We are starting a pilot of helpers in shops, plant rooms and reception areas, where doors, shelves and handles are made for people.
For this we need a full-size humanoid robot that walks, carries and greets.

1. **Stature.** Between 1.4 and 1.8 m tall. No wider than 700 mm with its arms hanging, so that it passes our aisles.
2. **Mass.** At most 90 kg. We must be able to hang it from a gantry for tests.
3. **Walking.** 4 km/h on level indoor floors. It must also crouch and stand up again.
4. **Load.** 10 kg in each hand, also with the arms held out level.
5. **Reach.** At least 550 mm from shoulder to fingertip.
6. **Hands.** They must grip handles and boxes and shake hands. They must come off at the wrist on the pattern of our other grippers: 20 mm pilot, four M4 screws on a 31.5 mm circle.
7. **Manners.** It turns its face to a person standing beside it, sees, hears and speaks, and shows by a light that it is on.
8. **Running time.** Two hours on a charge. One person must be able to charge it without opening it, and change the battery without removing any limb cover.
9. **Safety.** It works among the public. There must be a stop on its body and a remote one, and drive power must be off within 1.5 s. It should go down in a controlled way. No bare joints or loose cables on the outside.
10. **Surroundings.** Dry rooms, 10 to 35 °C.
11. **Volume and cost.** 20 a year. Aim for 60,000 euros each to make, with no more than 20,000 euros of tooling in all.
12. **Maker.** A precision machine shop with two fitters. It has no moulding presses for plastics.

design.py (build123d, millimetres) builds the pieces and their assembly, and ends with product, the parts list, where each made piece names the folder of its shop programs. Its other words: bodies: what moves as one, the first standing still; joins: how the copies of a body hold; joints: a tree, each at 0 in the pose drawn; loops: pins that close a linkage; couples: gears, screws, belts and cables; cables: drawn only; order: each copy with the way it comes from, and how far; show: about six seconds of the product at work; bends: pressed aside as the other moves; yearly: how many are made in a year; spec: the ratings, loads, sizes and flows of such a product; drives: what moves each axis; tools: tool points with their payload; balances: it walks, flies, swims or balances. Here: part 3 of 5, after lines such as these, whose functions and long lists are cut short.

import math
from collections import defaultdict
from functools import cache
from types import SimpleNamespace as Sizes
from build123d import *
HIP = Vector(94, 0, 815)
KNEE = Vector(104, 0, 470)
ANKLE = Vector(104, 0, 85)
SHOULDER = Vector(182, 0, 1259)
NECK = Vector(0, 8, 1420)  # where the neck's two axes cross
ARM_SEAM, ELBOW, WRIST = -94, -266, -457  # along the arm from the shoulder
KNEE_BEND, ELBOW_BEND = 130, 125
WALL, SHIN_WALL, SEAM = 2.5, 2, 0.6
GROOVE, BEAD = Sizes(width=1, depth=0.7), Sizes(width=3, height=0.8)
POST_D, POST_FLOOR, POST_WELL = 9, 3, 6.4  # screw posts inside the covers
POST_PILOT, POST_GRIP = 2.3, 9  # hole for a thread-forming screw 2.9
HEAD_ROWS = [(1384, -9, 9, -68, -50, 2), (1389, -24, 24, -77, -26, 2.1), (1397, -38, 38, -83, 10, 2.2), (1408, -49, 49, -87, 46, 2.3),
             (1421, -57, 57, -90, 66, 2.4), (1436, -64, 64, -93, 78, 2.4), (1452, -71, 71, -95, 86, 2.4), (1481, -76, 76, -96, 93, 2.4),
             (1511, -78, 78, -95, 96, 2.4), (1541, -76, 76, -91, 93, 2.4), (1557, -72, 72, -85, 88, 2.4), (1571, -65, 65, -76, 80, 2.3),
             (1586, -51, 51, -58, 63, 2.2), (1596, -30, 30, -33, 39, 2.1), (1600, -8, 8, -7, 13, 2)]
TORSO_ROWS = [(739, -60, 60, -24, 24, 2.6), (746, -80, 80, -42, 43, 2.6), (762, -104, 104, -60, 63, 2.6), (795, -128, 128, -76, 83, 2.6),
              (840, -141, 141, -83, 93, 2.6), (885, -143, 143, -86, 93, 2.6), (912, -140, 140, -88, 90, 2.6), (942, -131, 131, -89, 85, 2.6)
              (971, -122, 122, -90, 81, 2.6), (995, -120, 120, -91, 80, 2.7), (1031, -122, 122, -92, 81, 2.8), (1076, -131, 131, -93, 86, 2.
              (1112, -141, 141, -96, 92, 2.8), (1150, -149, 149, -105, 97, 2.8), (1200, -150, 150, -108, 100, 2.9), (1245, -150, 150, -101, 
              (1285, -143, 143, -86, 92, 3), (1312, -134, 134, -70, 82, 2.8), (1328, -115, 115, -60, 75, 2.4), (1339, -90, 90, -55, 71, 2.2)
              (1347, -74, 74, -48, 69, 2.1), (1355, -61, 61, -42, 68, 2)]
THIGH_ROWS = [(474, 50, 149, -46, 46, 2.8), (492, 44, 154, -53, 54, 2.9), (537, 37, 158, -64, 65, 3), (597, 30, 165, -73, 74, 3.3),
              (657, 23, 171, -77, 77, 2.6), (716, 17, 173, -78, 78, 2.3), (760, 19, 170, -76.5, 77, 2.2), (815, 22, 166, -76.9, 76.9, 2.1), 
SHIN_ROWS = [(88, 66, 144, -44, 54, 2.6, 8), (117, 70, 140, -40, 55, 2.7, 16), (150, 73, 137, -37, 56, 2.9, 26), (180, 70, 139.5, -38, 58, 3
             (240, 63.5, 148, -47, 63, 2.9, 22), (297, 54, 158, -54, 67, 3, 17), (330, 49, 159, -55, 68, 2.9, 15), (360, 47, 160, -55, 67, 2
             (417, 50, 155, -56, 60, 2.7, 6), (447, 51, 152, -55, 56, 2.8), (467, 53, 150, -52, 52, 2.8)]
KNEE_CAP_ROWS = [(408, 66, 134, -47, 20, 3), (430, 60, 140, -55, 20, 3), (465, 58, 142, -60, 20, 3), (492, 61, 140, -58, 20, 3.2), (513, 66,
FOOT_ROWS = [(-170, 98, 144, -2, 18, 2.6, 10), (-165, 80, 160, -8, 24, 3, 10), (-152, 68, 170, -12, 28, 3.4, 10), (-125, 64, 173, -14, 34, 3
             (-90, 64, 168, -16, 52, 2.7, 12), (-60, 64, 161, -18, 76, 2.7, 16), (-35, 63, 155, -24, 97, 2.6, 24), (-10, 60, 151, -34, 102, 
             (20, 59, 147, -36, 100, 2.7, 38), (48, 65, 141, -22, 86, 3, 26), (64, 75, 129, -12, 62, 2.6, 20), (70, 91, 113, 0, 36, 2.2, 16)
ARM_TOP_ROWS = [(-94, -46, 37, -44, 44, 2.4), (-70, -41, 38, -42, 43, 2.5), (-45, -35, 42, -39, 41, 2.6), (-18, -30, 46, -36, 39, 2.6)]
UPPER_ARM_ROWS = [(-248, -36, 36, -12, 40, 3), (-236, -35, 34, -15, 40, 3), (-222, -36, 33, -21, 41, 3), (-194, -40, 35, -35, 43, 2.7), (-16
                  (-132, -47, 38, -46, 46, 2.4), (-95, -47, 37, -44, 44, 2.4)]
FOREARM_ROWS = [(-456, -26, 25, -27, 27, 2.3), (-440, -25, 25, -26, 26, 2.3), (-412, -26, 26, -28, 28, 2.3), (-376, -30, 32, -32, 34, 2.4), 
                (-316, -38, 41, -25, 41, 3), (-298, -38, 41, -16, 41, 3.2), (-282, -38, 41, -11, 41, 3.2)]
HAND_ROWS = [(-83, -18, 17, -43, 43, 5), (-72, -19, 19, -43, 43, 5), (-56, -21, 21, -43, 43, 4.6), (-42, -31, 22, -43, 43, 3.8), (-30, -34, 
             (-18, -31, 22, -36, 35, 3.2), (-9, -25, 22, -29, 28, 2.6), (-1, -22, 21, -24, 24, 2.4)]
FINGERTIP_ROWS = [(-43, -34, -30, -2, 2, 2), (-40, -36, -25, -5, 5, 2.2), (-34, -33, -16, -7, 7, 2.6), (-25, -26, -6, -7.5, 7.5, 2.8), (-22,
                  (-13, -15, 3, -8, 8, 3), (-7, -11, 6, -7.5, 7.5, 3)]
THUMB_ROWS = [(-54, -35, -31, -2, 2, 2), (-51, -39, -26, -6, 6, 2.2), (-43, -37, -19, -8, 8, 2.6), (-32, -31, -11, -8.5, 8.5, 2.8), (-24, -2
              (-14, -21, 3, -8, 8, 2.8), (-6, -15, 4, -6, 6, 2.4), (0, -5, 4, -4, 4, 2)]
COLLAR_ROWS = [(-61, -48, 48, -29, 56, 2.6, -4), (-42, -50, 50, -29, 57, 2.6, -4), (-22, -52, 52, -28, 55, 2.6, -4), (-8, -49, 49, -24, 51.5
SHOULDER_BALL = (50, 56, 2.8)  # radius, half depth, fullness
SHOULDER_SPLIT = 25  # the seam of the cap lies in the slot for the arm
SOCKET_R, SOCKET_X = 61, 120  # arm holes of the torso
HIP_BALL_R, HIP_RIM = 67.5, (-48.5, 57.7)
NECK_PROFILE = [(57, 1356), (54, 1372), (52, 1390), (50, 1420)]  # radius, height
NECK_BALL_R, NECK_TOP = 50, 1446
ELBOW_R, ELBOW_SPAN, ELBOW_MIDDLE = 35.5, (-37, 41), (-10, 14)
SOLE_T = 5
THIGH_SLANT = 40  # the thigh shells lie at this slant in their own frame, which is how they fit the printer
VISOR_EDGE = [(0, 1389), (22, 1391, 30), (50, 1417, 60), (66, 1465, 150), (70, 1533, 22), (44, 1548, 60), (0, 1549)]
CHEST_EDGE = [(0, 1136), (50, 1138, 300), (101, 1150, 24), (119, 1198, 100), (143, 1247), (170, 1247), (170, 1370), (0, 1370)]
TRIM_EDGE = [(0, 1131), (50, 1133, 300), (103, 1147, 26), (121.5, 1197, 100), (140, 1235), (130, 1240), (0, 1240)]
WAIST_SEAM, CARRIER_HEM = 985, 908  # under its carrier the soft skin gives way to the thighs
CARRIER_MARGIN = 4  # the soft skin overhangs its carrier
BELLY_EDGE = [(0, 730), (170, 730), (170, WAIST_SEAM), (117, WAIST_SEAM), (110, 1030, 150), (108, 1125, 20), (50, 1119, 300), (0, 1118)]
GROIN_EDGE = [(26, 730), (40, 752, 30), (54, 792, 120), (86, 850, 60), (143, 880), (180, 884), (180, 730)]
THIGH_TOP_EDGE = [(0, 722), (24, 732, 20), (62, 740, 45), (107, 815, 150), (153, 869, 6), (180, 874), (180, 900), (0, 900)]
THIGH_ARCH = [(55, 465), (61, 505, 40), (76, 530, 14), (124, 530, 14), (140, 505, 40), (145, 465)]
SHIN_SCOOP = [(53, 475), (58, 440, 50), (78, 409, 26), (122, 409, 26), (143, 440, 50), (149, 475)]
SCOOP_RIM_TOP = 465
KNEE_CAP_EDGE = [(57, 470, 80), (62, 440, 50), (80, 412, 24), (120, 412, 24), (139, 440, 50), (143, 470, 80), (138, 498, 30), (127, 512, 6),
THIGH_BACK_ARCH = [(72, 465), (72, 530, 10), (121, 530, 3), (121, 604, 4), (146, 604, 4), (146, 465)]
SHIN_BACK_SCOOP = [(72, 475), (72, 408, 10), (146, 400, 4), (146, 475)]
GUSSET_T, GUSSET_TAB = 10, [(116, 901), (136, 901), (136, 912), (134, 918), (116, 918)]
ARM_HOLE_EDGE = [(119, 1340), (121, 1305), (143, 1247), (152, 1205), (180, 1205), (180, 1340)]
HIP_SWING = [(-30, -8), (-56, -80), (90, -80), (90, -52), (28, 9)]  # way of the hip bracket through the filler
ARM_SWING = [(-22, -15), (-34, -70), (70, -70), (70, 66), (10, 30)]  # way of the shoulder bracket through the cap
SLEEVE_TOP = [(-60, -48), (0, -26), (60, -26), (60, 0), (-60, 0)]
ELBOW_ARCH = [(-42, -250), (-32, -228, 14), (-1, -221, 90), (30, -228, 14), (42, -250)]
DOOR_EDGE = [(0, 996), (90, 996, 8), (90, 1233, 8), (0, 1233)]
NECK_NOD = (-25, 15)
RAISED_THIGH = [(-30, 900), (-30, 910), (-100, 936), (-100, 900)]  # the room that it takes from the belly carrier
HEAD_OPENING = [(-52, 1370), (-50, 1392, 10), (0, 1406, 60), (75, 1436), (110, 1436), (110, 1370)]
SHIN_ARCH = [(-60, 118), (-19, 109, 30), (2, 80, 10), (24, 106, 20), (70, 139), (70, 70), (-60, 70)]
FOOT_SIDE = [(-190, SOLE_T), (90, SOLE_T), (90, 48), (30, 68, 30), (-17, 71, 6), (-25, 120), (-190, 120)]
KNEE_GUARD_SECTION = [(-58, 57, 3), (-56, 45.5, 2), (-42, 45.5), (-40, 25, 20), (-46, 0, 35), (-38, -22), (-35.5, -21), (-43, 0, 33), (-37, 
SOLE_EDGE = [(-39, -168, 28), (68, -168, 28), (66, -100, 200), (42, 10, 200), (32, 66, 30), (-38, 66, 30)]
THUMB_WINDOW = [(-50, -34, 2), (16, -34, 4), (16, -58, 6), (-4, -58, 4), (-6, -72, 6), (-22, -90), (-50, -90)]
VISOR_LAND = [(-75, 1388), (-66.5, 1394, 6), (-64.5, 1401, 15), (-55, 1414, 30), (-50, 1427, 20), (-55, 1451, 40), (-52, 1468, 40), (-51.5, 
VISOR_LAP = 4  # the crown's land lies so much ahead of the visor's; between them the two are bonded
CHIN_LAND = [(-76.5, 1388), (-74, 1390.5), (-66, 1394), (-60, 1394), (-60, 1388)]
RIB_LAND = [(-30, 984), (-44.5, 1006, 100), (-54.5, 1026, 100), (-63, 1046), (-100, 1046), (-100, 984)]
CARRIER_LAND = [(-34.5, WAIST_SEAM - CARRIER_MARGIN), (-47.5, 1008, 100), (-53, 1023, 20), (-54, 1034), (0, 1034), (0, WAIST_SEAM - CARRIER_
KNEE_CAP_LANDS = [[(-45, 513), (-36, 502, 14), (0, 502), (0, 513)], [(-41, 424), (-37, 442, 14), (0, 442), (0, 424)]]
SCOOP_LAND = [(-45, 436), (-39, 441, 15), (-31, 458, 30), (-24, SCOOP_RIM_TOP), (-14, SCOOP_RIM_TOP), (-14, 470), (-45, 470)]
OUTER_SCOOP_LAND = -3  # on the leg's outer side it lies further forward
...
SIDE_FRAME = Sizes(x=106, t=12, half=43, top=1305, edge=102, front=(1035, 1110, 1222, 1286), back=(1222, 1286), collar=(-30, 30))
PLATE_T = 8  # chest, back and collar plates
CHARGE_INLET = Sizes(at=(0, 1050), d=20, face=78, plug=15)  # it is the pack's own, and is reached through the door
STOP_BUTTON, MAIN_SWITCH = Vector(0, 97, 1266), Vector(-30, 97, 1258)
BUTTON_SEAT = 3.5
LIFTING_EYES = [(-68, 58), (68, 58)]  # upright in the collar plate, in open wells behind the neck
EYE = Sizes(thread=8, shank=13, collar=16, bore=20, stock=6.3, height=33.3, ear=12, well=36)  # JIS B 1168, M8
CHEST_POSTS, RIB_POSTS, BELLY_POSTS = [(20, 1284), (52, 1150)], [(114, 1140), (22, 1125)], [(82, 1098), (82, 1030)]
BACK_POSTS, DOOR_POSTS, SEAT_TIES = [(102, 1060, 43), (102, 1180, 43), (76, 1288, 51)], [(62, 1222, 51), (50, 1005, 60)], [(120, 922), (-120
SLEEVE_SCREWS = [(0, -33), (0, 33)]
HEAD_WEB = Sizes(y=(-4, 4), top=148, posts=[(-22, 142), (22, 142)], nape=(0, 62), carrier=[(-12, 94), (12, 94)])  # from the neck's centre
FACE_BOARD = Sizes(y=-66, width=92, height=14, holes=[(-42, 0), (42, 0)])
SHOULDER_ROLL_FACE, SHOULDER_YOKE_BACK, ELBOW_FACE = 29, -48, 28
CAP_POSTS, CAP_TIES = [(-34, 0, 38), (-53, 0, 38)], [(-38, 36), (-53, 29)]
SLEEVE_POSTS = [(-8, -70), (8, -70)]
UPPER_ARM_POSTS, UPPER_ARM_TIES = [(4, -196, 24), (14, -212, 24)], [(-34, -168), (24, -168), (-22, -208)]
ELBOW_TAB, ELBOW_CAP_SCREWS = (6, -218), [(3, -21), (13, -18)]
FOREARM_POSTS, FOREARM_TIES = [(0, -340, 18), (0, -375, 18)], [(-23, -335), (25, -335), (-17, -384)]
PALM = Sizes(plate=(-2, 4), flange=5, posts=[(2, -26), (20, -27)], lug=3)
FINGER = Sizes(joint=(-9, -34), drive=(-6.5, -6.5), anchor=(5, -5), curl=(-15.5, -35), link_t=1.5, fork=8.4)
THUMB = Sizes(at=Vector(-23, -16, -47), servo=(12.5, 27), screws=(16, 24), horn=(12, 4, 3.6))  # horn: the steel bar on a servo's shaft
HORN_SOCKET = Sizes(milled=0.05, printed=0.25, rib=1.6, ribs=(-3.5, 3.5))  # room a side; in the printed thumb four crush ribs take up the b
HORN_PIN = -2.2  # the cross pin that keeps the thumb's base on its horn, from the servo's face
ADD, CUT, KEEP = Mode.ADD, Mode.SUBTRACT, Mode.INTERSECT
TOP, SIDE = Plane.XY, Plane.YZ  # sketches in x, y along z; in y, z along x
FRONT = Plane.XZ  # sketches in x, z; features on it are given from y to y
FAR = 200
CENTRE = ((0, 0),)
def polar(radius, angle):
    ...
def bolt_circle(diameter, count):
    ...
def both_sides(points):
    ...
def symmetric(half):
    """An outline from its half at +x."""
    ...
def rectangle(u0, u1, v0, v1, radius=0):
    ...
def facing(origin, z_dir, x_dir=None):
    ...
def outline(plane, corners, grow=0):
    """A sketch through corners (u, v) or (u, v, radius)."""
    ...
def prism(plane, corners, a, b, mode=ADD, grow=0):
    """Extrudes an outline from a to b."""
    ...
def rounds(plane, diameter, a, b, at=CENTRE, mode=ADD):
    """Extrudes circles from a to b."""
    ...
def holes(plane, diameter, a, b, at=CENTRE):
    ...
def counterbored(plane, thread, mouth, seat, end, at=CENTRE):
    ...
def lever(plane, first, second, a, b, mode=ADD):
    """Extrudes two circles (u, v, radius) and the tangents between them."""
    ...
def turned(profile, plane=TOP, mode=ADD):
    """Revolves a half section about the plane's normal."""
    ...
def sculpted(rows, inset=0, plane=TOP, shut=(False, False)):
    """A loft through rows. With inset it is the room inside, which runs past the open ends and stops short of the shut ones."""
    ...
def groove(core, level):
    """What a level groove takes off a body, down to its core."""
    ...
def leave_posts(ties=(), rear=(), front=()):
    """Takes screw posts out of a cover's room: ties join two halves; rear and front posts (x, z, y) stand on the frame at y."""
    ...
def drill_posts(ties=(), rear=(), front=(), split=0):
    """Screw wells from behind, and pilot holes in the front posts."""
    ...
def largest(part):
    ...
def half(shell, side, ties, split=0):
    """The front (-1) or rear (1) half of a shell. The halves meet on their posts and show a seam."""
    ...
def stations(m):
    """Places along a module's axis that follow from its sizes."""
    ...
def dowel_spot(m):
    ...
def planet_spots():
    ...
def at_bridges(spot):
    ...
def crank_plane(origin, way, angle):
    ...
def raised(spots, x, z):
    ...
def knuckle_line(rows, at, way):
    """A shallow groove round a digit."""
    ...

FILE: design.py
def make_fingertip(length):
    root = FINGERTIP_ROWS[-1][0]
    rows = [(root + (z - root) * length, a - (1 - length) * (a + b + 5) / 4, b - (1 - length) * (a + b + 5) / 4, *rest) for z, a, b, *rest in FINGERTIP_ROWS]
    curl, tongue = (FINGER.curl[0] - FINGER.joint[0], FINGER.curl[1] - FINGER.joint[1]), FINGER.fork / 2 - 0.2
    with BuildPart() as tip:
        add(sculpted(rows))
        add(knuckle_line(rows, ((rows[4][1] + rows[4][2]) / 2, 0, rows[4][0]), (0.6, 0, 0.8)), mode=CUT)
        prism(FRONT, [(4, 4, 3.8), (4, -9), (-9, -9), (-9, 1, 2), (-3, 3.6, 3)], -tongue, tongue)
        prism(FRONT, [(-2.6, 6), (-2.6, -5.5), (-12, -5.5), (-12, 6)], -1, 1, CUT)
        prism(FRONT, [(6, 6), (6, -2), (-3, -5.5), (-3, 6)], -1, 1, CUT)
        holes(FRONT, 2.2, -10, 10)
        holes(FRONT, 2 + BOND, -10, 10, [curl])
    return tip.part


def make_finger_link():
    length = math.dist(FINGER.anchor, FINGER.curl)
    with BuildPart() as link:
        prism(TOP, rectangle(0, length, -1.3, 1.3), 0, FINGER.link_t)
        rounds(TOP, 3.8, 0, FINGER.link_t, [(0, 0), (length, 0)])
        holes(TOP, 2.1, 0, FINGER.link_t, [(0, 0), (length, 0)])
    return link.part


def servo_horn(plane, a, b, mode=ADD, room=0):
    """The thumb servos' output bar, or its socket."""
    length, width, _ = THUMB.horn
    prism(plane, rectangle(-width / 2, width / 2, -length / 2, length / 2, 1.6), a, b, mode, room)


def make_thumb_swing_servo():
    reach = PALM.plate[0] - THUMB.at.X
    with BuildPart() as case:
        prism(TOP, [(-5, -5.5, 5), (reach, -5.5), (reach, 5.5), (-5, 5.5, 5)], *THUMB.servo)
        holes(TOP, 5.06, THUMB.servo[0], THUMB.servo[0] + 6)
        holes(SIDE, 2, reach - 3, reach, [(0, z) for z in THUMB.screws])
    return case.part


def make_thumb_bend_servo():
    with BuildPart() as case:
        prism(TOP, rectangle(-5, 5, -6, 6, 3), 0, 20)
        holes(TOP, 5.06, 0, 6)
    return case.part


def make_thumb_servo_shaft(pinned=False):
    with BuildPart() as shaft:
        rounds(TOP, 5, -0.4, 5.95)
        servo_horn(TOP, -0.4 - THUMB.horn[2], -0.4)
        if pinned:
            holes(SIDE, 2, -THUMB.horn[1], THUMB.horn[1], [(0, HORN_PIN)])
        else:
            holes(TOP, 2, -4, 0)
    return shaft.part


@cache
def make_thumb_base():
    top = THUMB.servo[0] - 0.4
    low = top - THUMB.horn[2]
    with BuildPart() as base:
        prism(FRONT, symmetric([(7, -8, 5), (7, 7, 5), (4.5, 9.5, 3.2), (4.5, top)]), 7, 16)
        prism(FRONT, rectangle(-7, 7, -8, 8, 5), 16, 28)
        prism(TOP, symmetric([(4.5, -8, 4), (4.5, 7)]), low, top)
        prism(FRONT, rectangle(-5.05, 5.05, -6.05, 6.05, 3.05), 7, 28, CUT)
        servo_horn(TOP, low, top, CUT, HORN_SOCKET.milled)
        holes(SIDE, 2, -4.5, 4.5, [(0, THUMB.servo[0] + HORN_PIN)])
    return base.part


@cache
def make_thumb():
    with BuildPart() as thumb:
        add(sculpted(THUMB_ROWS))
        add(knuckle_line(THUMB_ROWS, (-17, 0, -25), (0.55, 0, 0.85)), mode=CUT)
        Sphere(8, rotation=(90, 0, 0))
        rounds(FRONT, 16.2, 0.5, 6.6)  # hub round the horn
        prism(FRONT, rectangle(-11, 11, -11, 11, 10), 6.6, 12, CUT)
        servo_horn(FRONT, 3, 7, CUT, HORN_SOCKET.printed)
        rounds(FRONT, HORN_SOCKET.rib, 3, 5.6, both_sides([((THUMB.horn[1] + HORN_SOCKET.rib - SLIP) / 2, z) for z in HORN_SOCKET.ribs]))  # the horn is in its socket before it meets them
        counterbored(FRONT, 2, -10, 0, 3)
    return thumb.part


# ================================================================ head and neck covers
def panel(shell, edge, a=-FAR, b=0, without=(), grow=-SEAM / 2):
    """The part of a shell inside an edge as seen from the front, less the neighbouring panels."""
    with BuildPart() as region:
        prism(FRONT, edge, a, b, grow=grow)
        for other in without:
            prism(FRONT, other, a, b, CUT, SEAM / 2)
    with BuildPart() as part:
        add(shell)
        add(region.part, mode=KEEP)
    return largest(part.part)


@cache
def head_body(inset=0):
    return sculpted(HEAD_ROWS, inset, shut=(inset > 0, inset > 0))


def head_posts():
    spots, (front, back) = raised(HEAD_WEB.posts, 0, NECK.Z), (NECK.Y + y for y in HEAD_WEB.y)
    return dict(front=[(*p, front) for p in spots], rear=[(*p, back) for p in spots + raised([HEAD_WEB.nape], 0, NECK.Z)])


def neck_opening():
    with Locations(NECK):
        Sphere(NECK_BALL_R + 2, mode=CUT)
    for nod in (0, NECK_NOD[1]):
        turned([(0, 0), (2 * NECK_BALL_R + 3, 0), (2 * NECK_BALL_R + 14, -55), (0, -55)], Plane(NECK).rotated((-nod, 0, 0)), CUT)
    prism(SIDE, HEAD_OPENING, -FAR, FAR, CUT)


@cache
def head_shell():
    with BuildPart() as room:
        add(head_body(WALL))
        leave_posts(**head_posts())
    with BuildPart() as shell:
        add(head_body())
        add(room.part, mode=CUT)
        drill_posts(**head_posts())
        neck_opening()
    return shell.part


def visor_land(way):
    """Cuts off what lies behind the visor's land (way 1), or ahead of the crown's (-1)."""
    edge = [(y - VISOR_LAP * (way < 0), *rest) for y, *rest in VISOR_LAND]
    run_out = [(edge[-1][0] + way * 30, edge[-1][1] + 5), (edge[0][0] + way * 30, edge[0][1])]
    prism(SIDE, edge + run_out, -FAR, FAR, CUT)


def make_crown():
    with BuildPart() as rim:  # the raised edge round the visor
        prism(FRONT, symmetric(VISOR_EDGE), -FAR, -20, grow=BEAD.width)
        add(head_body(-BEAD.height), mode=KEEP)
        add(head_body(WALL / 2), mode=CUT)
        neck_opening()
    with BuildPart() as crown:
        add(half(head_shell(), -1, (), NECK.Y))
        add(rim.part)
        prism(FRONT, symmetric(VISOR_EDGE), -FAR, -20, CUT)
        visor_land(-1)
    return largest(crown.part)


def make_rear_head_shell():
    return half(head_shell(), 1, (), NECK.Y)


def face_bar_edge():
    z, reach, rise = FACE_BAR.z, FACE_BAR.length / 2, FACE_BAR.height / 2
    return symmetric([(reach - 16, z - rise, 60), (reach, z - 1, 1.5), (reach, z + 3, 1.5), (reach - 16, z + rise, 60)])


def camera_edge():
    reach = CAMERA.window / 2
    return rectangle(-reach, reach, CAMERA.z - reach, CAMERA.z + reach, 3)


def make_visor():
    with BuildPart() as visor:
        add(panel(head_shell(), symmetric(VISOR_EDGE), b=-20.1, grow=-0.1))
        visor_land(1)
        prism(SIDE, CHIN_LAND, -FAR, FAR, CUT)
        for edge in (face_bar_edge(), camera_edge()):
            prism(FRONT, edge, -FAR, -20, CUT)
        holes(FRONT, CAMERA.sound, -FAR, -20, both_sides(raised(CAMERA.sound_at, 0, CAMERA.z)))
    return visor.part


def make_face_light_guide():
    return panel(head_body(-0.4), face_bar_edge(), b=FACE_BOARD.y - 5, grow=-0.08)


def make_camera_window():
    return panel(head_shell(), camera_edge(), grow=-0.08)


def neck_solid(inset):
    foot, radius = SIDE_FRAME.top + PLATE_T - NECK.Z, NECK_BALL_R - inset
    side, top = [(r - inset, z - NECK.Z) for r, z in NECK_PROFILE], NECK_TOP - NECK.Z
    with BuildPart() as neck:
        with BuildSketch(FRONT):
            with BuildLine():
                Spline(*side)
                rim = RadiusArc(side[-1], (math.sqrt(radius**2 - top**2), top), -radius)
                Polyline(rim @ 1, (0, top), (0, foot), (42 - inset, foot), (side[0][0], foot + 22), side[0])
            make_face()
        revolve(axis=Axis.Z)
    return neck.part


def make_neck_sleeve():
    foot = SIDE_FRAME.top + PLATE_T - NECK.Z
    with BuildPart() as sleeve:
        add(neck_solid(0))
        add(neck_solid(2), mode=CUT)
        for x, y in SLEEVE_SCREWS:
            lever(TOP, (x, y, 5), (x, 1.1 * y, 5), foot, foot + POST_FLOOR)
        holes(TOP, CLEARANCE[3], foot, foot + POST_FLOOR, SLEEVE_SCREWS)
    return sleeve.part


# ================================================================ torso covers
@cache
def torso_body(inset=0):
    return sculpted(TORSO_ROWS, inset, shut=(inset > 0, False))


def torso_posts():
    face = -SIDE_FRAME.half - PLATE_T
    return dict(rear=both_sides(BACK_POSTS + DOOR_POSTS), front=[(*p, face) for p in both_sides(CHEST_POSTS + RIB_POSTS)])


@cache
def torso_shell():
    with BuildPart() as room:
        add(torso_body(WALL))
        leave_posts(**torso_posts())
    with BuildPart() as openings:
        for side in (1, -1):
            rounds(SIDE, 2 * SOCKET_R, side * SOCKET_X, side * FAR, [(SHOULDER.Y, SHOULDER.Z)])
            prism(FRONT, [(side * x, z) for x, z in ARM_HOLE_EDGE], -FAR, FAR)
            prism(FRONT, [(side * p[0], *p[1:]) for p in GROIN_EDGE], -FAR, FAR)
        rounds(TOP, 2 * NECK_PROFILE[0][0] + 1, SIDE_FRAME.top + PLATE_T, NECK.Z, [(0, NECK.Y)])
    with BuildPart() as shell:
        add(torso_body())
        add(room.part, mode=CUT)
        add(openings.part, mode=CUT)
        drill_posts(**torso_posts())
    return shell.part


def strip_edge(width):
    margin = (width - CHEST_STRIP.width) / 2
    return symmetric([(width / 2, CHEST_STRIP.low - margin, 0.4 * width), (width / 2, 1365)])


def skin_layer(edges, depth, dimples=()):
    """What lies over the torso's front inside the edges, down to a depth under its skin."""
    with BuildPart() as layer:
        for edge in edges:
            prism(FRONT, edge, -FAR, -30)
        if dimples:
            rounds(FRONT, BELLY_DIMPLE, -FAR, -30, dimples)
        add(torso_body(depth), mode=CUT)
    return layer.part


def grille_spots():
    g, spots = GRILLE, []
    for row in range(g.rows):
        z, reach = g.low + row * g.pitch, g.half[0] + (g.half[1] - g.half[0]) * row / (g.rows - 1)
        clear = g.blank[0] if g.blank[1] < z < g.blank[2] else CHEST_STRIP.bezel / 2 + 4 if z > g.blank[2] else 0
        spots += [((k + 0.5) * g.pitch, z) for k in range(int(reach / g.pitch)) if (k + 0.5) * g.pitch > clear]
    return both_sides(spots)


def make_chest_plate():
    with BuildPart() as plate:
        add(panel(torso_shell(), symmetric(CHEST_EDGE), b=-SEAM))
        add(skin_layer([strip_edge(CHEST_STRIP.bezel)], BELLY_CREASE[3]), mode=CUT)
        prism(FRONT, strip_edge(CHEST_STRIP.width), -FAR, 0, CUT)
        with BuildSketch(FRONT.offset(70)):
            with Locations(*grille_spots()):
                Rectangle(GRILLE.hole, GRILLE.hole)
        extrude(amount=50, mode=CUT, clean=False)
    return plate.part

def strip_layer(width, outer, inner, top):
    with BuildPart() as strip:
        prism(FRONT, symmetric([(width / 2, CHEST_STRIP.low + 0.08, 0.4 * width), (width / 2, top)]), -FAR, NECK.Y - NECK_PROFILE[0][0] - 0.5)
        add(torso_body(outer), mode=KEEP)
        add(torso_body(inner), mode=CUT)
    return largest(strip.part)


def make_chest_light_guide():
    return strip_layer(CHEST_STRIP.width - 0.16, 0, WALL, 1342)


def make_chest_led_strip():
    return strip_layer(8, WALL + 0.08, WALL + 1.6, 1325)


def make_chest_trim():
    return panel(torso_shell(), symmetric(TRIM_EDGE), without=[[(x, z + SEAM - 0.08, *r) for x, z, *r in symmetric(CHEST_EDGE)]], grow=0.22)


def make_rib_panel():
    with BuildPart() as ribs:
        add(panel(torso_shell(), rectangle(-160, 160, WAIST_SEAM, 1300), b=-SEAM, without=[symmetric(edge) for edge in (CHEST_EDGE, TRIM_EDGE, BELLY_EDGE)]))
        prism(SIDE, RIB_LAND, -FAR, FAR, CUT)
    return ribs.part


def make_belly_cover():
    (x0, z0), (x1, z1), width, depth = BELLY_CREASE
    creases = [[(side * x, z) for x, z in ((x0, z0), (x0 + width, z0), (x1 + width / 2, z1), (x1, z1))] for side in (1, -1)]
    with BuildPart() as cover:
        add(panel(torso_shell(), symmetric(BELLY_EDGE)))
        add(skin_layer(creases, depth, both_sides([(x0 + width / 2, z0)])), mode=CUT)
    return cover.part


def make_seat_cover():
    with BuildPart() as cover:
        add(panel(torso_shell(), rectangle(-170, 170, 730, WAIST_SEAM), 0, FAR))
        holes(FRONT, POST_WELL, 0, FAR, SEAT_TIES)  # for the driver
    return cover.part


@cache
def carrier_shell():
    posts = dict(ties=SEAT_TIES, front=[(*p, -SIDE_FRAME.half - PLATE_T) for p in both_sides(BELLY_POSTS)])
    with BuildPart() as room:
        add(torso_body(2 * WALL))
        leave_posts(**posts)
    with BuildPart() as shell:
        add(torso_body(WALL + 0.08))
        add(room.part, mode=CUT)
        drill_posts(**posts)
    return shell.part


def make_belly_carrier():
    edge = symmetric([(x, max(z, CARRIER_HEM), *radius) for x, z, *radius in BELLY_EDGE])
    with BuildPart() as carrier:
        add(half(panel(carrier_shell(), edge, b=1, grow=-CARRIER_MARGIN), -1, SEAT_TIES))
        prism(SIDE, RAISED_THIGH, -FAR, FAR, CUT)
        for side in (1, -1):
            prism(SIDE, CARRIER_LAND, side * (BELLY_POSTS[-1][0] + POST_D), side * FAR, CUT)
    return carrier.part


def make_seat_carrier():
    with BuildPart() as carrier:
        add(panel(carrier_shell(), rectangle(-170, 170, CARRIER_HEM, WAIST_SEAM), 0, FAR, grow=-CARRIER_MARGIN))
        for side in (1, -1):
            prism(FRONT, [(side * x, z) for x, z in GUSSET_TAB], GUSSET_T / 2, GUSSET_T / 2 + WALL)
            holes(SIDE, LEG_DRIVE.od + 1, 0, side * (PELVIS_FACE + LEG_DRIVE.length + 0.4), [(0, HIP.Z + CRANK.rod)])
    return carrier.part


def make_gusset(edge, thickness=GUSSET_T):
    with BuildPart() as gusset:
        prism(TOP, edge, 0, thickness)
    return gusset.part


def make_back_cover():
    deck = SIDE_FRAME.top + PLATE_T + SEAM
    with BuildPart() as wells:  # round the lifting eyes
        rounds(TOP, EYE.well + 2 * WALL, deck, NECK.Z, LIFTING_EYES)
        add(torso_body(WALL / 2), mode=KEEP)
    with BuildPart() as cover:
        add(panel(torso_shell(), rectangle(-160, 160, WAIST_SEAM, 1400), 0, FAR, [symmetric(DOOR_EDGE)]))
        for (x, face, z), barrel in ((STOP_BUTTON, 16), (MAIN_SWITCH, 12)):  # seats of the two buttons
            rounds(FRONT, barrel + 14, face - 8, face, [(x, z)])
            holes(FRONT, barrel + 8, face - 12, face - BUTTON_SEAT, [(x, z)])
            holes(FRONT, barrel + 8, face, face + 5, [(x, z)])
            holes(FRONT, barrel + 0.2, face - 5, face, [(x, z)])
        with BuildSketch(FRONT.offset(-60)):  # air outlets
            with Locations((-46, 1290), (46, 1290)), GridLocations(6, 0, 6, 1):
                SlotOverall(24, 2.6, rotation=90)
        extrude(amount=-50, mode=CUT)
        add(wells.part)
        holes(TOP, EYE.well, deck, NECK.Z, LIFTING_EYES)
    return cover.part


def make_battery_door():
    with BuildPart() as door:
        add(panel(torso_shell(), symmetric(DOOR_EDGE), 0, FAR))
        holes(FRONT, CHARGE_INLET.plug + 2, 0, FAR, [CHARGE_INLET.at])
    return door.part


# ================================================================ leg covers
def hip_ball(inset):
    radius, (x, rim) = HIP_BALL_R - inset, HIP_RIM
    with BuildPart() as ball:
        with BuildSketch(TOP):
            with BuildLine():
                arc = CenterArc((0, 0), radius, 0, 112)
                Polyline(arc @ 1, (x, rim - inset), (x, 0), arc @ 0)
            make_face()
        revolve(axis=Axis.X)
    return ball.part


def filler_posts():
    return dict(front=[(*p, ROLL_FACE - LEG_DRIVE.plate) for p in FILLER_POSTS], rear=[(*p, ROLL_FACE) for p in FILLER_POSTS])


@cache
def hip_filler_shell():
    with BuildPart() as room:
        add(hip_ball(2))
        leave_posts(**filler_posts())
    with BuildPart() as shell:
        add(hip_ball(0))
        add(room.part, mode=CUT)
        drill_posts(**filler_posts())
        prism(FRONT, HIP_SWING, -26, FAR, CUT)
    return shell.part


@cache
def make_hip_filler(side):
    return half(hip_filler_shell(), side, (), ROLL_FACE - 5)


def knee_hollow(angle, way, margin):
    """Flattens the back of the thigh (way 1) or the calf (-1), so that the knee can fold. It ends in the seam, so that all of its wall belongs to the rear half."""
    shift, seam = margin / math.cos(math.radians(angle)), -SEAM / 2
    near, far = (shift + seam) / math.tan(math.radians(angle)), polar(400, 90 - angle)
    prism(SIDE, [(seam, KNEE.Z), (seam, KNEE.Z + way * near), (far[0] - shift, KNEE.Z + way * far[1]), (FAR, KNEE.Z)], 0, 2 * FAR, CUT)


def from_knee(posts):
    return [(KNEE.X + x, KNEE.Z + z, y) for x, z, y in posts]


@cache
def thigh_shell():
    posts = dict(ties=THIGH_TIES, rear=from_knee(THIGH_POSTS))
    with BuildPart() as room:
        add(sculpted(THIGH_ROWS, WALL))
        knee_hollow(THIGH_RELIEF, 1, 0.5 + WALL)
        leave_posts(**posts)
    with BuildPart() as rim:  # the rolled edge along the groin
        prism(FRONT, THIGH_TOP_EDGE, -FAR, FAR, grow=BEAD.width)
        add(sculpted(THIGH_ROWS, -BEAD.height), mode=KEEP)
    with BuildPart() as shell:
        add(sculpted(THIGH_ROWS))
        add(rim.part)
        knee_hollow(THIGH_RELIEF, 1, 0.5)
        add(room.part, mode=CUT)
        drill_posts(**posts)
        prism(FRONT, THIGH_TOP_EDGE, -FAR, FAR, CUT)
        prism(FRONT, THIGH_ARCH, -FAR, -12, CUT)
        prism(FRONT, THIGH_BACK_ARCH, -12, FAR, CUT)
    return shell.part


@cache
def make_thigh_shell(side):
    with BuildPart() as shell:
        add(half(thigh_shell(), side, THIGH_TIES).transform_shape(Matrix(Rot(THIGH_SLANT, 0, 0).wrapped.Transformation())))
    return shell.part


@cache
def shin_shell():
    posts, angle = dict(ties=SHIN_TIES, rear=from_knee(SHIN_POSTS)), 180 - KNEE_BEND - THIGH_RELIEF
    with BuildPart() as room:
        add(sculpted(SHIN_ROWS, SHIN_WALL))
        knee_hollow(angle, -1, 0.5 + WALL)
        for way in (1, -1):  # webs that shut the gap beside the ankle's fork, and pass the rods' lock nuts as the shell goes on
            prism(FRONT, [(ANKLE.X + way * x, z) for x, z in ((21, 94), (45, 90), (45, 120), (25, 120))], 0.5, 2.5, CUT)
        leave_posts(**posts)
    with BuildPart() as rim:  # the raised edge round the knee cap
        prism(FRONT, SHIN_SCOOP, -FAR, -16, grow=5)
        add(sculpted(SHIN_ROWS, -1.2), mode=KEEP)
        prism(FRONT, rectangle(0, FAR, SCOOP_RIM_TOP, 2 * KNEE.Z), -FAR, 0, CUT)
    with BuildPart() as shell:
        add(sculpted(SHIN_ROWS))
        add(rim.part)
        knee_hollow(angle, -1, 0.5)
        add(room.part, mode=CUT)
        drill_posts(**posts)
        prism(FRONT, SHIN_SCOOP, -FAR, -12, CUT)
        prism(FRONT, SHIN_BACK_SCOOP, -12, FAR, CUT)
        prism(SIDE, SHIN_ARCH, 0, FAR, CUT)
        prism(SIDE, SCOOP_LAND, 0, KNEE.X, CUT)
        prism(SIDE, [(y + OUTER_SCOOP_LAND, *rest) for y, *rest in SCOOP_LAND], KNEE.X, FAR, CUT)
    return shell.part


@cache
def make_shin_shell(side):
    return half(shin_shell(), side, SHIN_TIES)


@cache
def make_knee_cap():
    posts = dict(front=from_knee([(*p, -KNEE_PIN.hub) for p in KNEE_CAP_SCREWS]))
    with BuildPart() as room:
        add(sculpted(KNEE_CAP_ROWS, 4.5))
        leave_posts(front=[(x, z + KNEE_CAP_POST.web, y) for x, z, y in posts["front"]])
    with BuildPart() as cap:
        add(sculpted(KNEE_CAP_ROWS))
        add(room.part, mode=CUT)
        prism(FRONT, KNEE_CAP_EDGE, -FAR, -14, KEEP)
        for land in KNEE_CAP_LANDS:
            prism(SIDE, land, 0, FAR, CUT)
        with BuildSketch(SIDE):  # the flat band down its middle
            with BuildLine():
                crest = Spline(*[(row[3] + 1.8, row[0]) for row in KNEE_CAP_ROWS])
                Polyline(crest @ 1, (-90, KNEE_CAP_ROWS[-1][0]), (-90, KNEE_CAP_ROWS[0][0]), crest @ 0)
            make_face()
        extrude(amount=FAR, dir=(1, 0, 0), mode=CUT)
        rounds(FRONT, KNEE_CAP_POST.d, -KNEE_PIN.hub - KNEE_CAP_POST.length, -KNEE_PIN.hub, posts["front"])
        drill_posts(**posts)
    return largest(cap.part)


def make_knee_guard():
    """It shows as a band over the knee cap, and shuts the knee when it bends."""
    face, spots = -KNEE_PIN.hub, [(x - KNEE_GUARD_X, z) for x, z in KNEE_GUARD_SCREWS]
    with BuildPart() as guard:
        prism(SIDE, KNEE_GUARD_SECTION, -26, 26)
        prism(FRONT, symmetric([(26, -30), (26, 57, 10)]), -FAR, 0, KEEP)
        prism(SIDE, rectangle(-38, face, 24, 36), -14, 14)
        prism(FRONT, rectangle(-39, 39, 46, 64, 4), -38, -36)  # flange behind the thigh's arch
        holes(FRONT, CLEARANCE[3], -FAR, face, spots)
        holes(FRONT, POST_WELL, -FAR, face - POST_FLOOR, spots)
    return guard.part


@cache
def foot_body(inset=0):
    rows = [(-y, x0 - ANKLE.X, x1 - ANKLE.X, *rest) for y, x0, x1, *rest in reversed(FOOT_ROWS)]
    return sculpted(rows, inset, FRONT, (True, True))


@cache
def make_foot_cover():
    deck = SOLE_T + FOOT_PLATE.t
    with BuildPart() as room:
        add(foot_body(WALL))
        for x, y in FOOT_PLATE.posts:  # the heel's posts hang on its wall
            lever(TOP, (x, y, POST_D / 2), (x * (2.2 if y > 0 else 1.1), y, POST_D / 2), deck, deck + 14 if y > 0 else FAR, CUT)
    with BuildPart() as cover:
        add(foot_body())
        add(room.part, mode=CUT)
        prism(SIDE, FOOT_SIDE, -FAR, FAR, KEEP)
        add(groove(foot_body(GROOVE.depth), WELT_SEAM), mode=CUT)
        prism(TOP, rectangle(-25, 25, -25, 30, 10), 60, FAR, CUT)
        holes(TOP, POST_PILOT, deck, deck + POST_GRIP + 1, FOOT_PLATE.posts)
    return largest(cover.part)


@cache
def make_sole():
    with BuildPart() as sole:
        prism(TOP, SOLE_EDGE, 0, SOLE_T)
        holes(TOP, 9, 0, SOLE_T, FOOT_PLATE.posts + FOOT_BOLTS[1] + FOOT_BOLTS[-1])  # for the driver
    return sole.part


# ================================================================ arm and hand covers
@cache
def shoulder_ball(inset):
    radius, depth, fullness = SHOULDER_BALL
    points = []
    for k in range(13):
        c, s = polar(1, 15 * k - 90)
        reach = (abs(c) ** fullness + abs(s) ** fullness) ** (-1 / fullness)
        points.append((-round((radius - inset) * reach * c, 6), (depth - inset) * reach * s))
    with BuildPart() as ball:
        with BuildSketch(TOP):
            with BuildLine():
                Spline(*points, tangents=((-1, 0), (1, 0)))
                Line(points[-1], points[0])
            make_face()
        revolve(axis=Axis.Y)
    return ball.part


@cache
def shoulder_cap_shell():
    posts = dict(ties=CAP_TIES, rear=CAP_POSTS)
    with BuildPart() as room:
        add(shoulder_ball(2))
        add(sculpted(COLLAR_ROWS, 2, SIDE))
        leave_posts(**posts)
    with BuildPart() as shell:
        add(shoulder_ball(0))
        add(sculpted(COLLAR_ROWS, 0, SIDE))
        add(room.part, mode=CUT)
        drill_posts(**posts, split=SHOULDER_SPLIT)
        prism(FRONT, ARM_SWING, SHOULDER_ROLL_FACE - SHOULDER_DRIVE.plate - 6, SHOULDER_ROLL_FACE + 1, CUT)
    return shell.part


@cache
def make_shoulder_cap(side):
    return half(shoulder_cap_shell(), side, CAP_TIES, SHOULDER_SPLIT)


def sleeve_posts():
    return dict(front=[(*p, SHOULDER_ROLL_FACE - SHOULDER_DRIVE.plate) for p in SLEEVE_POSTS], rear=[(*p, SHOULDER_ROLL_FACE) for p in SLEEVE_POSTS])


def limb_shell(rows, posts):
    with BuildPart() as room:
        add(sculpted(rows, 2))
        leave_posts(**posts)
    add(sculpted(rows))
    add(room.part, mode=CUT)
    drill_posts(**posts)


@cache
def arm_sleeve_shell():
    with BuildPart() as shell:
        limb_shell(ARM_TOP_ROWS, sleeve_posts())
        add(shoulder_ball(-1.2), mode=CUT)
        prism(FRONT, SLEEVE_TOP, -FAR, FAR, CUT)
        prism(SIDE, SLEEVE_LAND, 0, FAR, CUT)
    return largest(shell.part)


@cache
def make_arm_sleeve(side):
    with BuildPart() as rear:  # the seam lies on the middle; the front posts reach past it
        prism(FRONT, rectangle(-FAR, FAR, -FAR, FAR), -SEAM * (side < 0), FAR)
        holes(FRONT, POST_D + 1, -1, SHOULDER_SPLIT, SLEEVE_POSTS)
    with BuildPart() as sleeve:
        add(arm_sleeve_shell())
        add(rear.part, mode=KEEP if side > 0 else CUT)
    return largest(sleeve.part)


@cache
def upper_arm_shell():
    with BuildPart() as shell:
        limb_shell(UPPER_ARM_ROWS, dict(ties=UPPER_ARM_TIES, rear=UPPER_ARM_POSTS))
        holes(SIDE, 2 * ELBOW_R + 1.5, -FAR, FAR, [(0, ELBOW)])
        prism(FRONT, ELBOW_ARCH, -FAR, 2, CUT)
    return shell.part


@cache
def make_upper_arm_shell(side):
    return half(upper_arm_shell(), side, UPPER_ARM_TIES)


@cache
def forearm_shell():
    with BuildPart() as shell:
        limb_shell(FOREARM_ROWS, dict(ties=FOREARM_TIES, rear=FOREARM_POSTS))
        holes(SIDE, 2 * ELBOW_R + 2, -FAR, FAR, [(0, ELBOW)])
        add(groove(sculpted(FOREARM_ROWS, GROOVE.depth), CUFF_SEAM), mode=CUT)
    return shell.part


@cache
def make_forearm_shell(side):
    return half(forearm_shell(), side, FOREARM_TIES)


def elbow_barrel(corners, mode=ADD):
    revolve(outline(TOP.offset(ELBOW), corners), Axis((0, 0, ELBOW), (1, 0, 0)), mode=mode)


@cache
def make_elbow_guard():
    """The inner cheek, the sunk middle, half of the outer cheek, and the brow above them."""
    end, (a, b), face, sunk = ELBOW_SPAN[0], ELBOW_MIDDLE, ELBOW_FACE, ELBOW_R - 2
    back, plate = face - SMALL_DRIVE.length - 0.4, face - SMALL_DRIVE.plate - 0.4
    with BuildPart() as seam:  # it parts the brow into two bands
        for drop, mode in ((BROW_SEAM, ADD), (BROW_SEAM + GROOVE.width, CUT)):
            prism(FRONT, [(x, z - drop, *radius) for x, z, *radius in ELBOW_ARCH], -FAR, -8, mode)
        add(sculpted(UPPER_ARM_ROWS, 0.5 + GROOVE.depth), mode=CUT)
    with BuildPart() as guard:
        add(sculpted(UPPER_ARM_ROWS, 0.5))
        prism(FRONT, ELBOW_ARCH, -FAR, -2, KEEP, -1.2)
        add(seam.part, mode=CUT)
        elbow_barrel([(end, 0), (end, ELBOW_R, 9), (a, ELBOW_R, 1.5), (a, sunk), (b, sunk), (b, ELBOW_R, 1.5), (face, ELBOW_R), (face, 0)])
        prism(FRONT, rectangle(0, 12, ELBOW + 33, ELBOW_TAB[1] + 5, 2), -2 - POST_FLOOR, -2)
        elbow_barrel([(back - 2.8, 0), (back - 2.8, 29.5, 2), (back, 29.5), (back, 31.3), (plate, 31.3), (plate, 33.6), (face, 33.6), (face, 60), (60, 60), (60, 0)], CUT)
        prism(SIDE, raised([(-20, 27), (-13, 32.4), (-6, 32.6), (-2.3, 36), (-2.3, 60), (25, 60), (25, 0)], 0, ELBOW), plate, face, CUT)
        prism(SIDE, rectangle(-FAR, -31.7, ELBOW + 7, ELBOW + 8), a, b, CUT)  # the line across the middle
        prism(SIDE, rectangle(-2, 8, ELBOW, ELBOW + 40), back, back + 8, CUT)  # cable way
        holes(FRONT, CLEARANCE[3], -6, 0, [ELBOW_TAB])
    return largest(guard.part)


@cache
def make_elbow_cap():
    start, end, plate, spots = ELBOW_FACE + SEAM, ELBOW_SPAN[1], ELBOW_FACE + 7, raised(ELBOW_CAP_SCREWS, 0, ELBOW)
    with BuildPart() as cap:
        elbow_barrel([(end, 0), (end, ELBOW_R, 12), (start, ELBOW_R), (start, ELBOW_R - WALL), (plate, ELBOW_R - 5), (plate, 14), (plate + 1.5, 14), (plate + 1.5, 0)])
        prism(SIDE, rectangle(-10, 25, ELBOW - 40, ELBOW), start, plate, CUT)
        lever(SIDE, (0, ELBOW, 4), (-5, ELBOW - 25, 4), plate, plate + 3.8, CUT)  # cable way
        counterbored(SIDE, 2, end, plate + 2.1, plate, spots)
    return cap.part


@cache
def hand_shell():
    with BuildPart() as room:
        add(sculpted(HAND_ROWS, 1.8))
        holes(SIDE, POST_D, -FAR, PALM.plate[0], PALM.posts)
        holes(SIDE, POST_D, PALM.plate[1], FAR, PALM.posts)
        prism(FRONT, rectangle(8, 40, -90, HAND_ROWS[0][0] + 2), -FAR, FAR, CUT)  # the back plate's end wall
        prism(SIDE, rectangle(-FAR, -36, -90, -26), THUMB.at.X + 10, PALM.plate[0] - 0.3, CUT)  # rib beside the thumb's window
    with BuildPart() as shell:
        add(sculpted(HAND_ROWS))
        add(room.part, mode=CUT)
        holes(SIDE, POST_PILOT, 0, PALM.plate[1] + POST_GRIP, PALM.posts)
        holes(SIDE, CLEARANCE[3], -FAR, 0, PALM.posts)
        holes(SIDE, POST_WELL, -FAR, PALM.plate[0] - POST_FLOOR, PALM.posts)
        prism(SIDE, THUMB_WINDOW, -FAR, THUMB.at.X + 10, CUT)
    return shell.part


@cache
def make_hand_cover(side):
    """The back plate (1) or the palm cover (-1)."""
    with BuildPart() as cover:
        add(hand_shell())
        prism(SIDE, rectangle(-FAR, FAR, -FAR, FAR), side * SEAM / 2, side * FAR, KEEP)
    return largest(cover.part)


# ================================================================ where the copies go
places, modules = defaultdict(list), {}
bodies = defaultdict(list, torso=[])
joins, joints, couples, loops, drives, cables, tools, order = [], [], [], [], [], [], [], []
X, Y, Z = Vector(1, 0, 0), Vector(0, 1, 0), Vector(0, 0, 1)


def listed(vector):
    return [round(v, 5) for v in vector]


class Frame:
    """A limb's own coordinates, on the left side (1) or mirrored to the right (-1)."""

    def __init__(self, side=1, location=Location()):
        self.side, self.plane = side, Plane(location)
        self.hand = "Left" if side > 0 else "Right"

    def point(self, point):
        p = self.plane.from_local_coords(Vector(point))
        return Vector(self.side * p.X, p.Y, p.Z)

    def way(self, way):
        return self.point(way) - self.point((0, 0, 0))

    def shared(self, plane):
        """The place of a piece that serves both sides: it is symmetric about its own xz plane."""
        return Plane(origin=self.point(plane.origin), x_dir=self.way(plane.x_dir), z_dir=self.way(plane.z_dir))

    def handed(self, origin=(0, 0, 0)):
        """The place of a piece that has a left and a right hand, or is symmetric about its own yz plane."""
        return Plane(origin=self.point(origin), x_dir=self.way(X) * self.side, z_dir=self.way(Z))

    def hinge(self, name, on, moves, at, axis, span=None):
        hinge(name, on, moves, self.point(at), self.way(axis) * self.side, span)


def copy_of(piece, body, plane=TOP, at=(0, 0, 0)):
    places[piece].append(plane.location * Pos(*at))
    bodies[body].append(name := f"{piece}-{len(places[piece])}")
    return name


def put(steps, copies, way=None, travel=120):
    step = {"put": [copies] if isinstance(copies, str) else list(copies)}
    steps.append(step | ({"from": listed(way), "travel": travel} if way is not None else {}))
    return copies


def put_group(steps, name, inner, way=None, travel=120):
    steps.append({"group": name, "steps": inner})
    put(steps, "@" + name, way, travel)


def join(how, *pairs):
    joins.extend([a, b, how] for a, b in pairs)


def hinge(name, on, moves, at, axis, span=None):
    joints.append({"name": name, "type": "hinge", "on": on, "moves": moves, "at": listed(at), "axis": listed(axis)} | ({"range": list(span)} if span else {}))


def screw(steps, size, body, plane, spots=CENTRE, level=0, way=1, kind="Screw"):
    """Screws whose heads bear at level, and stand toward way along the plane's normal. size: (thread, length), or a cover screw's length."""
    piece = f"{kind} M{size[0]}x{size[1]}" if isinstance(size, tuple) else f"Cover screw {size}"
    seats = [Plane(origin=plane.from_local_coords((u, v, level)), x_dir=plane.x_dir, z_dir=plane.z_dir * way) for u, v in spots]
    return put(steps, [copy_of(piece, body, p) for p in seats], plane.z_dir * way, (size[1] if isinstance(size, tuple) else size) + 2)


def cable_bush(steps, body, holder, plane):
    """It lines the mouth of a cable's bore."""
    join("glue", (put(steps, copy_of("Cable bush", body, plane), plane.z_dir, CABLE_BUSH.length + 1), holder))


def dowels(steps, body, holder, plane, spots, dowel=DOWEL):
    """They are pressed into the holder, and stand out along the plane's normal."""
    pins = [copy_of(f"Dowel {dowel.d}x{dowel.length}", body, plane, (*spot, -dowel.sunk)) for spot in spots]
    join("press", *((pin, holder) for pin in put(steps, pins, plane.z_dir, dowel.length)))


def pin_cap(steps, body, plane):
    put(steps, copy_of("Pin cap", body, plane), plane.z_dir, 10)
    screw(steps, PIN_CAP.screw, body, plane, level=PIN_CAP.t, kind="Sunk screw")


def bolt_case(steps, m, body, plane):
    screw(steps, m.mount[::2], body, plane, bolt_circle(m.mount[1], 6), m.mount[0] + 0.5, -1)


def bolt_output(steps, m, body, plane, longer=0):
    screw(steps, (m.output[0], m.output[2] + longer), body, plane, bolt_circle(m.output[1], 6), -OUTPUT_GRIP - longer, -1)


def planet_stage(steps, stage, kind, name, plane, axis, carrier, body, gear_ring, driver, sense):
    """Three planets with their bearings, on pins in their carrier. Gives the first planet and its joint."""
    planets, pins = [], []
    for spot in planet_spots():
        pins.append(copy_of(f"{kind} planet pin", body, plane, (*spot, stage.planet[1] - stage.pin_length)))
        join("press", (pins[-1], carrier))
    put(steps, pins, plane.z_dir, 30)
    for k, spot in enumerate(planet_spots(), 1):
        own, pair = f"{name} {kind.lower()} planet {k}", []
        planets.append(put(pair, copy_of(f"{kind} planet", own, plane, (*spot, 0))))
        join("press", (put(pair, copy_of(f"{kind} planet bearing", own, plane, (*spot, 0)), plane.z_dir, 15), planets[-1]))
        put_group(steps, own, pair, plane.z_dir, 70)
        hinge(own, body, own, plane.from_local_coords((*spot, sum(stage.planet) / 2)), axis)
        couples.append({"follows": own, "drive": driver, "ratio": -sense * RING_TEETH / PLANET_TEETH, "between": [planets[-1], gear_ring], "planet": True})
    return planets[0], f"{name} {kind.lower()} planet 1"


def joint_module(m, name, mount, case, output, plane=None):
    """One module, built on the bench. It drives the hinge called name, between the bodies case and output; plane is the output's, if it stands turned."""
    plane = plane or mount
    z, back, rotor = stations(m), plane.z_dir, f"{name} rotor"
    joint = next(j for j in joints if j["name"] == name)
    axis, sense = Vector(joint["axis"]), 1 if joint["on"] == case else -1
    size, family = "Large" if m is LEG_DRIVE else "Small", SMALL_DRIVE if m is ARM_YAW_DRIVE else m
    steps, hub_steps, motor, bell_steps, cap_steps = [], [], [], [], []

    def own(piece, body):
        return copy_of(f"{m.name} {piece}", body, mount if body == case else plane)

    def common(piece, body, level=m.length - family.length):
        return copy_of(f"{family.name} {piece}", body, mount if body == case else plane, (0, 0, level))

    # output end
    nose = put(steps, own("nose", case))
    put(steps, common("outer shim", case, z.race), -back, 30)
    races = [put(steps, [common(f"output bearing {which} ring", body, row * m.bearing[1]) for which, body in (("outer", case), ("inner", output))], -back, 30)
             for row in reversed(range(m.rows))]
    hub = put(hub_steps, copy_of("Output carrier", output, plane) if m is LEG_DRIVE else own("flexspline", output))
    put(hub_steps, common("inner shim", output, z.race), -back, 30)
    put_group(steps, f"{name} hub", hub_steps, back, 40)
    tube = put(steps, own("cable tube", output), back, 40)
    dowel = put(steps, copy_of(f"Dowel {m.dowel}x6", output, plane, (*dowel_spot(m)[0], -2)), -back, 10)
    gear_ring = put(steps, copy_of("Ring gear", case, mount) if m is LEG_DRIVE else common("circular spline", case), back, 70)
    join("press", *(pair for rings in races for pair in zip(rings, (nose, hub))), (dowel, hub))
    # motor
    housing, shaft = put(motor, common("motor housing", case)), common("rotor shaft", rotor)
    balls = [[copy_of(f"{size} rotor bearing {which} ring", body, plane, (0, 0, level)) for which, body in (("outer", case), ("inner", rotor))] for level in z.balls]
    for outer, inner in balls:
        join("glue", (outer, housing))
        join("press", (inner, shaft))
    put(motor, balls[0], -back, 30)  # while the shaft is pressed in, a sleeve backs this bearing's inner ring through the empty rear seat
    seal = put(motor, copy_of(f"{size} lip seal", case, plane, (0, 0, z.wall)), -back, 10)
    stator = put(motor, common("stator", case), back, 50)
    if m is LEG_DRIVE:
        put(sleeved := [], shaft)
        join("glue", (put(sleeved, copy_of("Seal sleeve", rotor, plane), back, 40), shaft))
        put_group(motor, f"{name} shaft", sleeved, -back, 50)
        join("glue", (put(motor, copy_of("Bulkhead thrust washer", case, mount, (0, 0, z.wall - THRUST.t)), -back, 15), housing))
    else:
        put(motor, shaft, -back, 50)
    put(motor, balls[1], back, 30)  # pressed on by its inner ring, with the shaft's front end on the anvil
    bell = put(bell_steps, common("rotor bell", rotor))
    magnets = put(bell_steps, common("rotor", rotor), -back, 40)
    motor_ring = put(bell_steps, copy_of("Motor encoder ring", rotor, plane, (0, 0, z.bell)), back, 10)
    put_group(motor, rotor, bell_steps, back, 50)
    join("press", (seal, housing), (bell, shaft))
    hinge(rotor, case, rotor, plane.from_local_coords((0, 0, z.balls[1])), axis)
    # gearing
    if m is LEG_DRIVE:
        middle, step_up = f"{name} carrier", -(1 + RING_TEETH / SUN_TEETH) * PLANET_TEETH / RING_TEETH
        planet, turning = planet_stage(steps, SLOW_STAGE, "Slow", name, plane, axis, hub, output, gear_ring, name, sense)
        sun = put(steps, copy_of("Slow sun", middle, plane), back, 70)
        carrier = put(faced := [], copy_of("Fast carrier", middle, plane))
        washer = put(faced, copy_of("Carrier thrust washer", middle, plane, (0, 0, FAST_STAGE.carrier[0] - THRUST.t)), -back, 10)
        put_group(steps, middle, faced, back, 70)
        join("glue", (sun, carrier), (washer, carrier))
        hinge(middle, case, middle, plane.from_local_coords((0, 0, SLOW_STAGE.planet[1])), axis)
        couples.append({"follows": middle, "drive": turning, "ratio": step_up, "between": [sun, planet], "planet": True})
        planet, turning = planet_stage(steps, FAST_STAGE, "Fast", name, plane, axis, carrier, middle, gear_ring, middle, 1)
        couples.append({"follows": rotor, "drive": turning, "ratio": step_up, "between": [shaft, planet], "planet": True})
    else:
        cam = put(motor, common("wave generator", rotor), -back, 20)
        join("press", (cam, shaft))
        couples.append({"follows": rotor, "drive": name, "ratio": sense * m.ratio, "between": [cam, hub], "unit": True})
    put_group(steps, f"{name} motor", motor, back, 80)
    output_ring = put(steps, copy_of("Output encoder ring", output, plane, (0, 0, z.bell)), back, 15)
    join("glue", (tube, hub), (stator, housing), (magnets, bell), (motor_ring, bell), (output_ring, tube))
    # cap and driver
    cap = put(cap_steps, common("cap", case))
    pads = [copy_of("Heat pad", case, mount, (x, y, z.board + DRIVER.t + HEAT_PAD.over)) for x, y in at_bridges(HEAT_PAD.at)]
    join("glue", *((pad, cap) for pad in put(cap_steps, pads, -back, 10)))
    if name.endswith(("yaw", "shoulder pitch", "elbow")):  # a harness runs through these
        cable_bush(cap_steps, case, cap, mount.offset(m.length))
    put(cap_steps, copy_of("Driver board", case, mount, (0, 0, z.board)), -back, 15)
    screw(cap_steps, (2, 6), case, mount, DRIVER.posts, z.board, -1)
    put_group(steps, f"{name} cap", cap_steps, back, 20)
    screw(steps, m.tie[::2], case, mount, bolt_circle(m.tie[1], TIES), m.length - TIE_SEAT)
    return Sizes(m=m, name=name, plane=mount, turned=plane, case=case, output=output, steps=steps, by=[stator, magnets])


def fit_module(steps, unit, travel=20):
    put_group(steps, f"{unit.name} module", unit.steps, unit.plane.z_dir, travel)
    bolt_case(steps, unit.m, unit.case, unit.plane)


def drive(joint, by, m, ratio=1, motors=1, **more):
    """ratio: of the linkage between the modules and the joint."""
    gain = ratio * motors
    drives.append({"joint": joint, "by": by, "rated": round(m.rated * gain, 2), "peak": round(m.peak * gain, 2), "speed": round(m.speed / ratio), "brake": False} | more)


def side_body(f, name):
    return f"{f.hand.lower()} {name}"


def handed(f, piece, body, origin=(0, 0, 0)):
    return copy_of(f"{f.hand} {piece}", body, f.handed(origin))

def screws_at(steps, f, size, body, points, way, kind="Screw"):
    """Screws whose heads bear at the points and stand toward way."""
    names = [screw([], size, body, f.shared(facing(p, tuple(way))), kind=kind)[0] for p in points]
    return put(steps, names, f.way(way), (size[1] if isinstance(size, tuple) else size) + 2)


def post_heads(posts, origin=(0, 0, 0), y=0):
    return [Vector(origin) + Vector(p[0], (p[2] if len(p) > 2 else y) + POST_FLOOR, p[1]) for p in posts]


def close_shells(steps, f, piece, body, posts, ties, split=0, own_frame=None):
    """The rear half is screwed to the frame, and the front half to the rear one."""
    put(steps, handed(own_frame or f, f"{piece} rear", body), Y)
    screws_at(steps, f, (3, 10), body, post_heads(posts), Y)
    put(steps, handed(own_frame or f, f"{piece} front", body), -Y)
    screws_at(steps, f, 9.5, body, post_heads(ties, y=split), Y)


def crank_and_rod(steps, unit, joint, follower):
    """The parallel linkage from a module's output down to the next link."""
    plane, rod, inner = unit.turned, f"{joint} rod", []
    out = -plane.z_dir
    put(steps, copy_of("Crank", unit.output, plane), out, 10)
    bolt_output(steps, unit.m, unit.output, plane)
    top = plane.from_local_coords((CRANK.throw, 0, -1 - CRANK.t - CRANK.play))
    along = Plane(origin=top, x_dir=-Z, z_dir=out)
    link = put(inner, copy_of("Link rod", rod, along))
    bushes = put(inner, [copy_of("Rod bush", rod, along, (x, 0, 0)) for x in (0, CRANK.rod)], out, 15)
    put_group(steps, rod, inner, out, 20)
    for body, x in ((unit.output, 0), (follower, CRANK.rod)):
        pin_cap(steps, body, Plane(along.location * Pos(x, 0, CRANK.rod_t + CRANK.play)))
    join("press", *((bush, link) for bush in bushes))
    hinge(rod, unit.output, rod, top + out * CRANK.rod_t / 2, X)
    loops.append({"between": [rod, follower], "at": listed(top + out * CRANK.rod_t / 2 - Z * CRANK.rod), "axis": [1, 0, 0]})
    # The output bearing allows the rod 5.9 kN. That passes the rated torque everywhere, and the whole peak with the knee at 32 to 115 degrees and the hip
    # at 0 to 82; beyond, the controller lowers the peak, to 161 N m in the deepest squat, 85 on the straight knee and 99 at the hip's ends
    drive(joint, unit.by, unit.m)


def axis_module(f, m, joint, case, output, origin, z_dir, x_dir=None, turned_to=None):
    """A module that sits on its axis."""
    unit = modules[side_body(f, joint)] = joint_module(m, side_body(f, joint), f.shared(facing(origin, z_dir, x_dir)), case, output, turned_to)
    drive(unit.name, unit.by, m)
    return unit


def crank_module(f, m, joint, case, origin, way, angle, x_dir=None):
    """A module that works its axis through a crank."""
    crank = side_body(f, f"{joint} crank")
    f.hinge(crank, case, crank, origin, X)
    modules[side_body(f, joint)] = joint_module(m, crank, f.shared(facing(origin, (way, 0, 0), x_dir)), case, crank, f.shared(crank_plane(origin, way, angle)))
    return modules[side_body(f, joint)]


def hip(f):
    """One side of the pelvis, with the pitch drive, the yoke and the roll module."""
    m, steps, pitch = LEG_DRIVE, [], side_body(f, "hip pitch")
    yoke_body, bracket = side_body(f, "hip yoke"), side_body(f, "hip bracket")
    face = Vector(PELVIS_FACE, 0, HIP.Z)
    spindle = f.shared(crank_plane(face, 1, HIP_CRANK_ANGLE))
    f.hinge(pitch, "torso", yoke_body, face + X * (SPIGOT + m.plate) / 2, -X, (-30, 110))
    f.hinge(side_body(f, "hip roll"), yoke_body, bracket, HIP, -Y, (-20, 45))
    plate = put(steps, copy_of("Pelvis plate", "torso", f.shared(Plane(face))))
    dowels(steps, "torso", plate, f.shared(TOP.offset(WAIST.z)), [(PELVIS_FACE + m.plate / 2, y) for y in WAIST.pelvis_dowels])
    unit = crank_module(f, m, "hip pitch", "torso", face + Z * CRANK.rod, 1, HIP_CRANK_ANGLE)
    fit_module(steps, unit)
    put(steps, copy_of("Leg outer shim", "torso", spindle, (0, 0, SPIGOT - SHIM)), f.way(X), 15)
    rings = put(steps, [copy_of(f"Leg output bearing {which} ring", body, spindle) for which, body in (("outer", "torso"), ("inner", yoke_body))], f.way(X), 15)
    put(steps, copy_of("Hip keeper", "torso", keeper := f.shared(facing(face + X * m.plate, (1, 0, 0)))), f.way(X), 10)
    screw(steps, (3, 8), "torso", keeper, bolt_circle(HIP_KEEPER.circle, HIP_KEEPER.screws), HIP_KEEPER.t, kind="Sunk screw")
    yoke = put(shimmed := [], handed(f, "hip yoke", yoke_body, HIP))
    put(shimmed, copy_of("Leg inner shim", yoke_body, spindle, (0, 0, m.plate)), f.way(-X), 15)
    put_group(steps, yoke_body, shimmed, f.way(X), 20)
    dowel = put(steps, copy_of("Dowel 3x6", yoke_body, spindle, (*dowel_spot(m)[0], -2)), f.way(-X), 10)
    join("press", *zip(rings, (plate, yoke)), (dowel, yoke))
    put(steps, copy_of("Crank", yoke_body, spindle), f.way(-X), 10)
    bolt_output(steps, m, yoke_body, spindle)
    crank_and_rod(steps, unit, pitch, yoke_body)
    fit_module(steps, axis_module(f, m, "hip roll", yoke_body, bracket, HIP + Y * ROLL_FACE, (0, -1, 0), (0, 0, 1)), 100)
    return steps


def foot(f):
    steps, body, cross, floor = [], side_body(f, "foot"), side_body(f, "ankle cross"), Vector(ANKLE.X, 0, 0)
    plate = put(steps, handed(f, "foot plate", body, floor + Z * SOLE_T))
    centre = put(gimbal := [], copy_of("Ankle cross", cross, f.shared(facing(ANKLE, (0, 1, 0)))))
    join("press", (put(gimbal, copy_of("Ankle pitch bush", cross, f.shared(facing(ANKLE - X * CROSS.half, (1, 0, 0)))), X, 25), centre))
    for way, piece in ((1, "Heel block"), (-1, "Instep block")):
        inner = []
        block = put(inner, copy_of(piece, body, f.handed(ANKLE)))
        bush = put(inner, copy_of("Ankle roll bush", body, f.shared(facing(ANKLE + Y * way * (CROSS.half + 1.1), (0, way, 0)))), Y * -way, 12)
        join("press", (bush, block))
        dowels(inner, body, block, f.shared(facing(floor + Z * (SOLE_T + FOOT_PLATE.t), (0, 0, -1), (0, 1, 0))), [spot[::-1] for spot in FOOT_DOWELS[way]])
        if way > 0:
            join("press", (put(inner, copy_of("Heel shaft", body, f.shared(facing(ANKLE + Y * HEEL_SHAFT.y, (1, 0, 0)))), X, 30), block))
        put_group(gimbal, side_body(f, piece.lower()), inner, Y * way, 20)
    put_group(steps, cross, gimbal, Z, 20)
    screws_at(steps, f, (5, 12), body, [floor + Vector(x, y, SOLE_T + 5.5) for x, y in FOOT_BOLTS[1] + FOOT_BOLTS[-1]], -Z)
    put(steps, handed(f, "foot cover", body, floor), Vector(0, *polar(1, 79)))  # aslant, so that its heel posts pass behind the heel shaft
    screws_at(steps, f, 16, body, [floor + Vector(x, y, SOLE_T + 2.6) for x, y in FOOT_PLATE.posts], -Z)
    join("glue", (put(steps, handed(f, "sole", body, floor), -Z, 10), plate))
    return steps
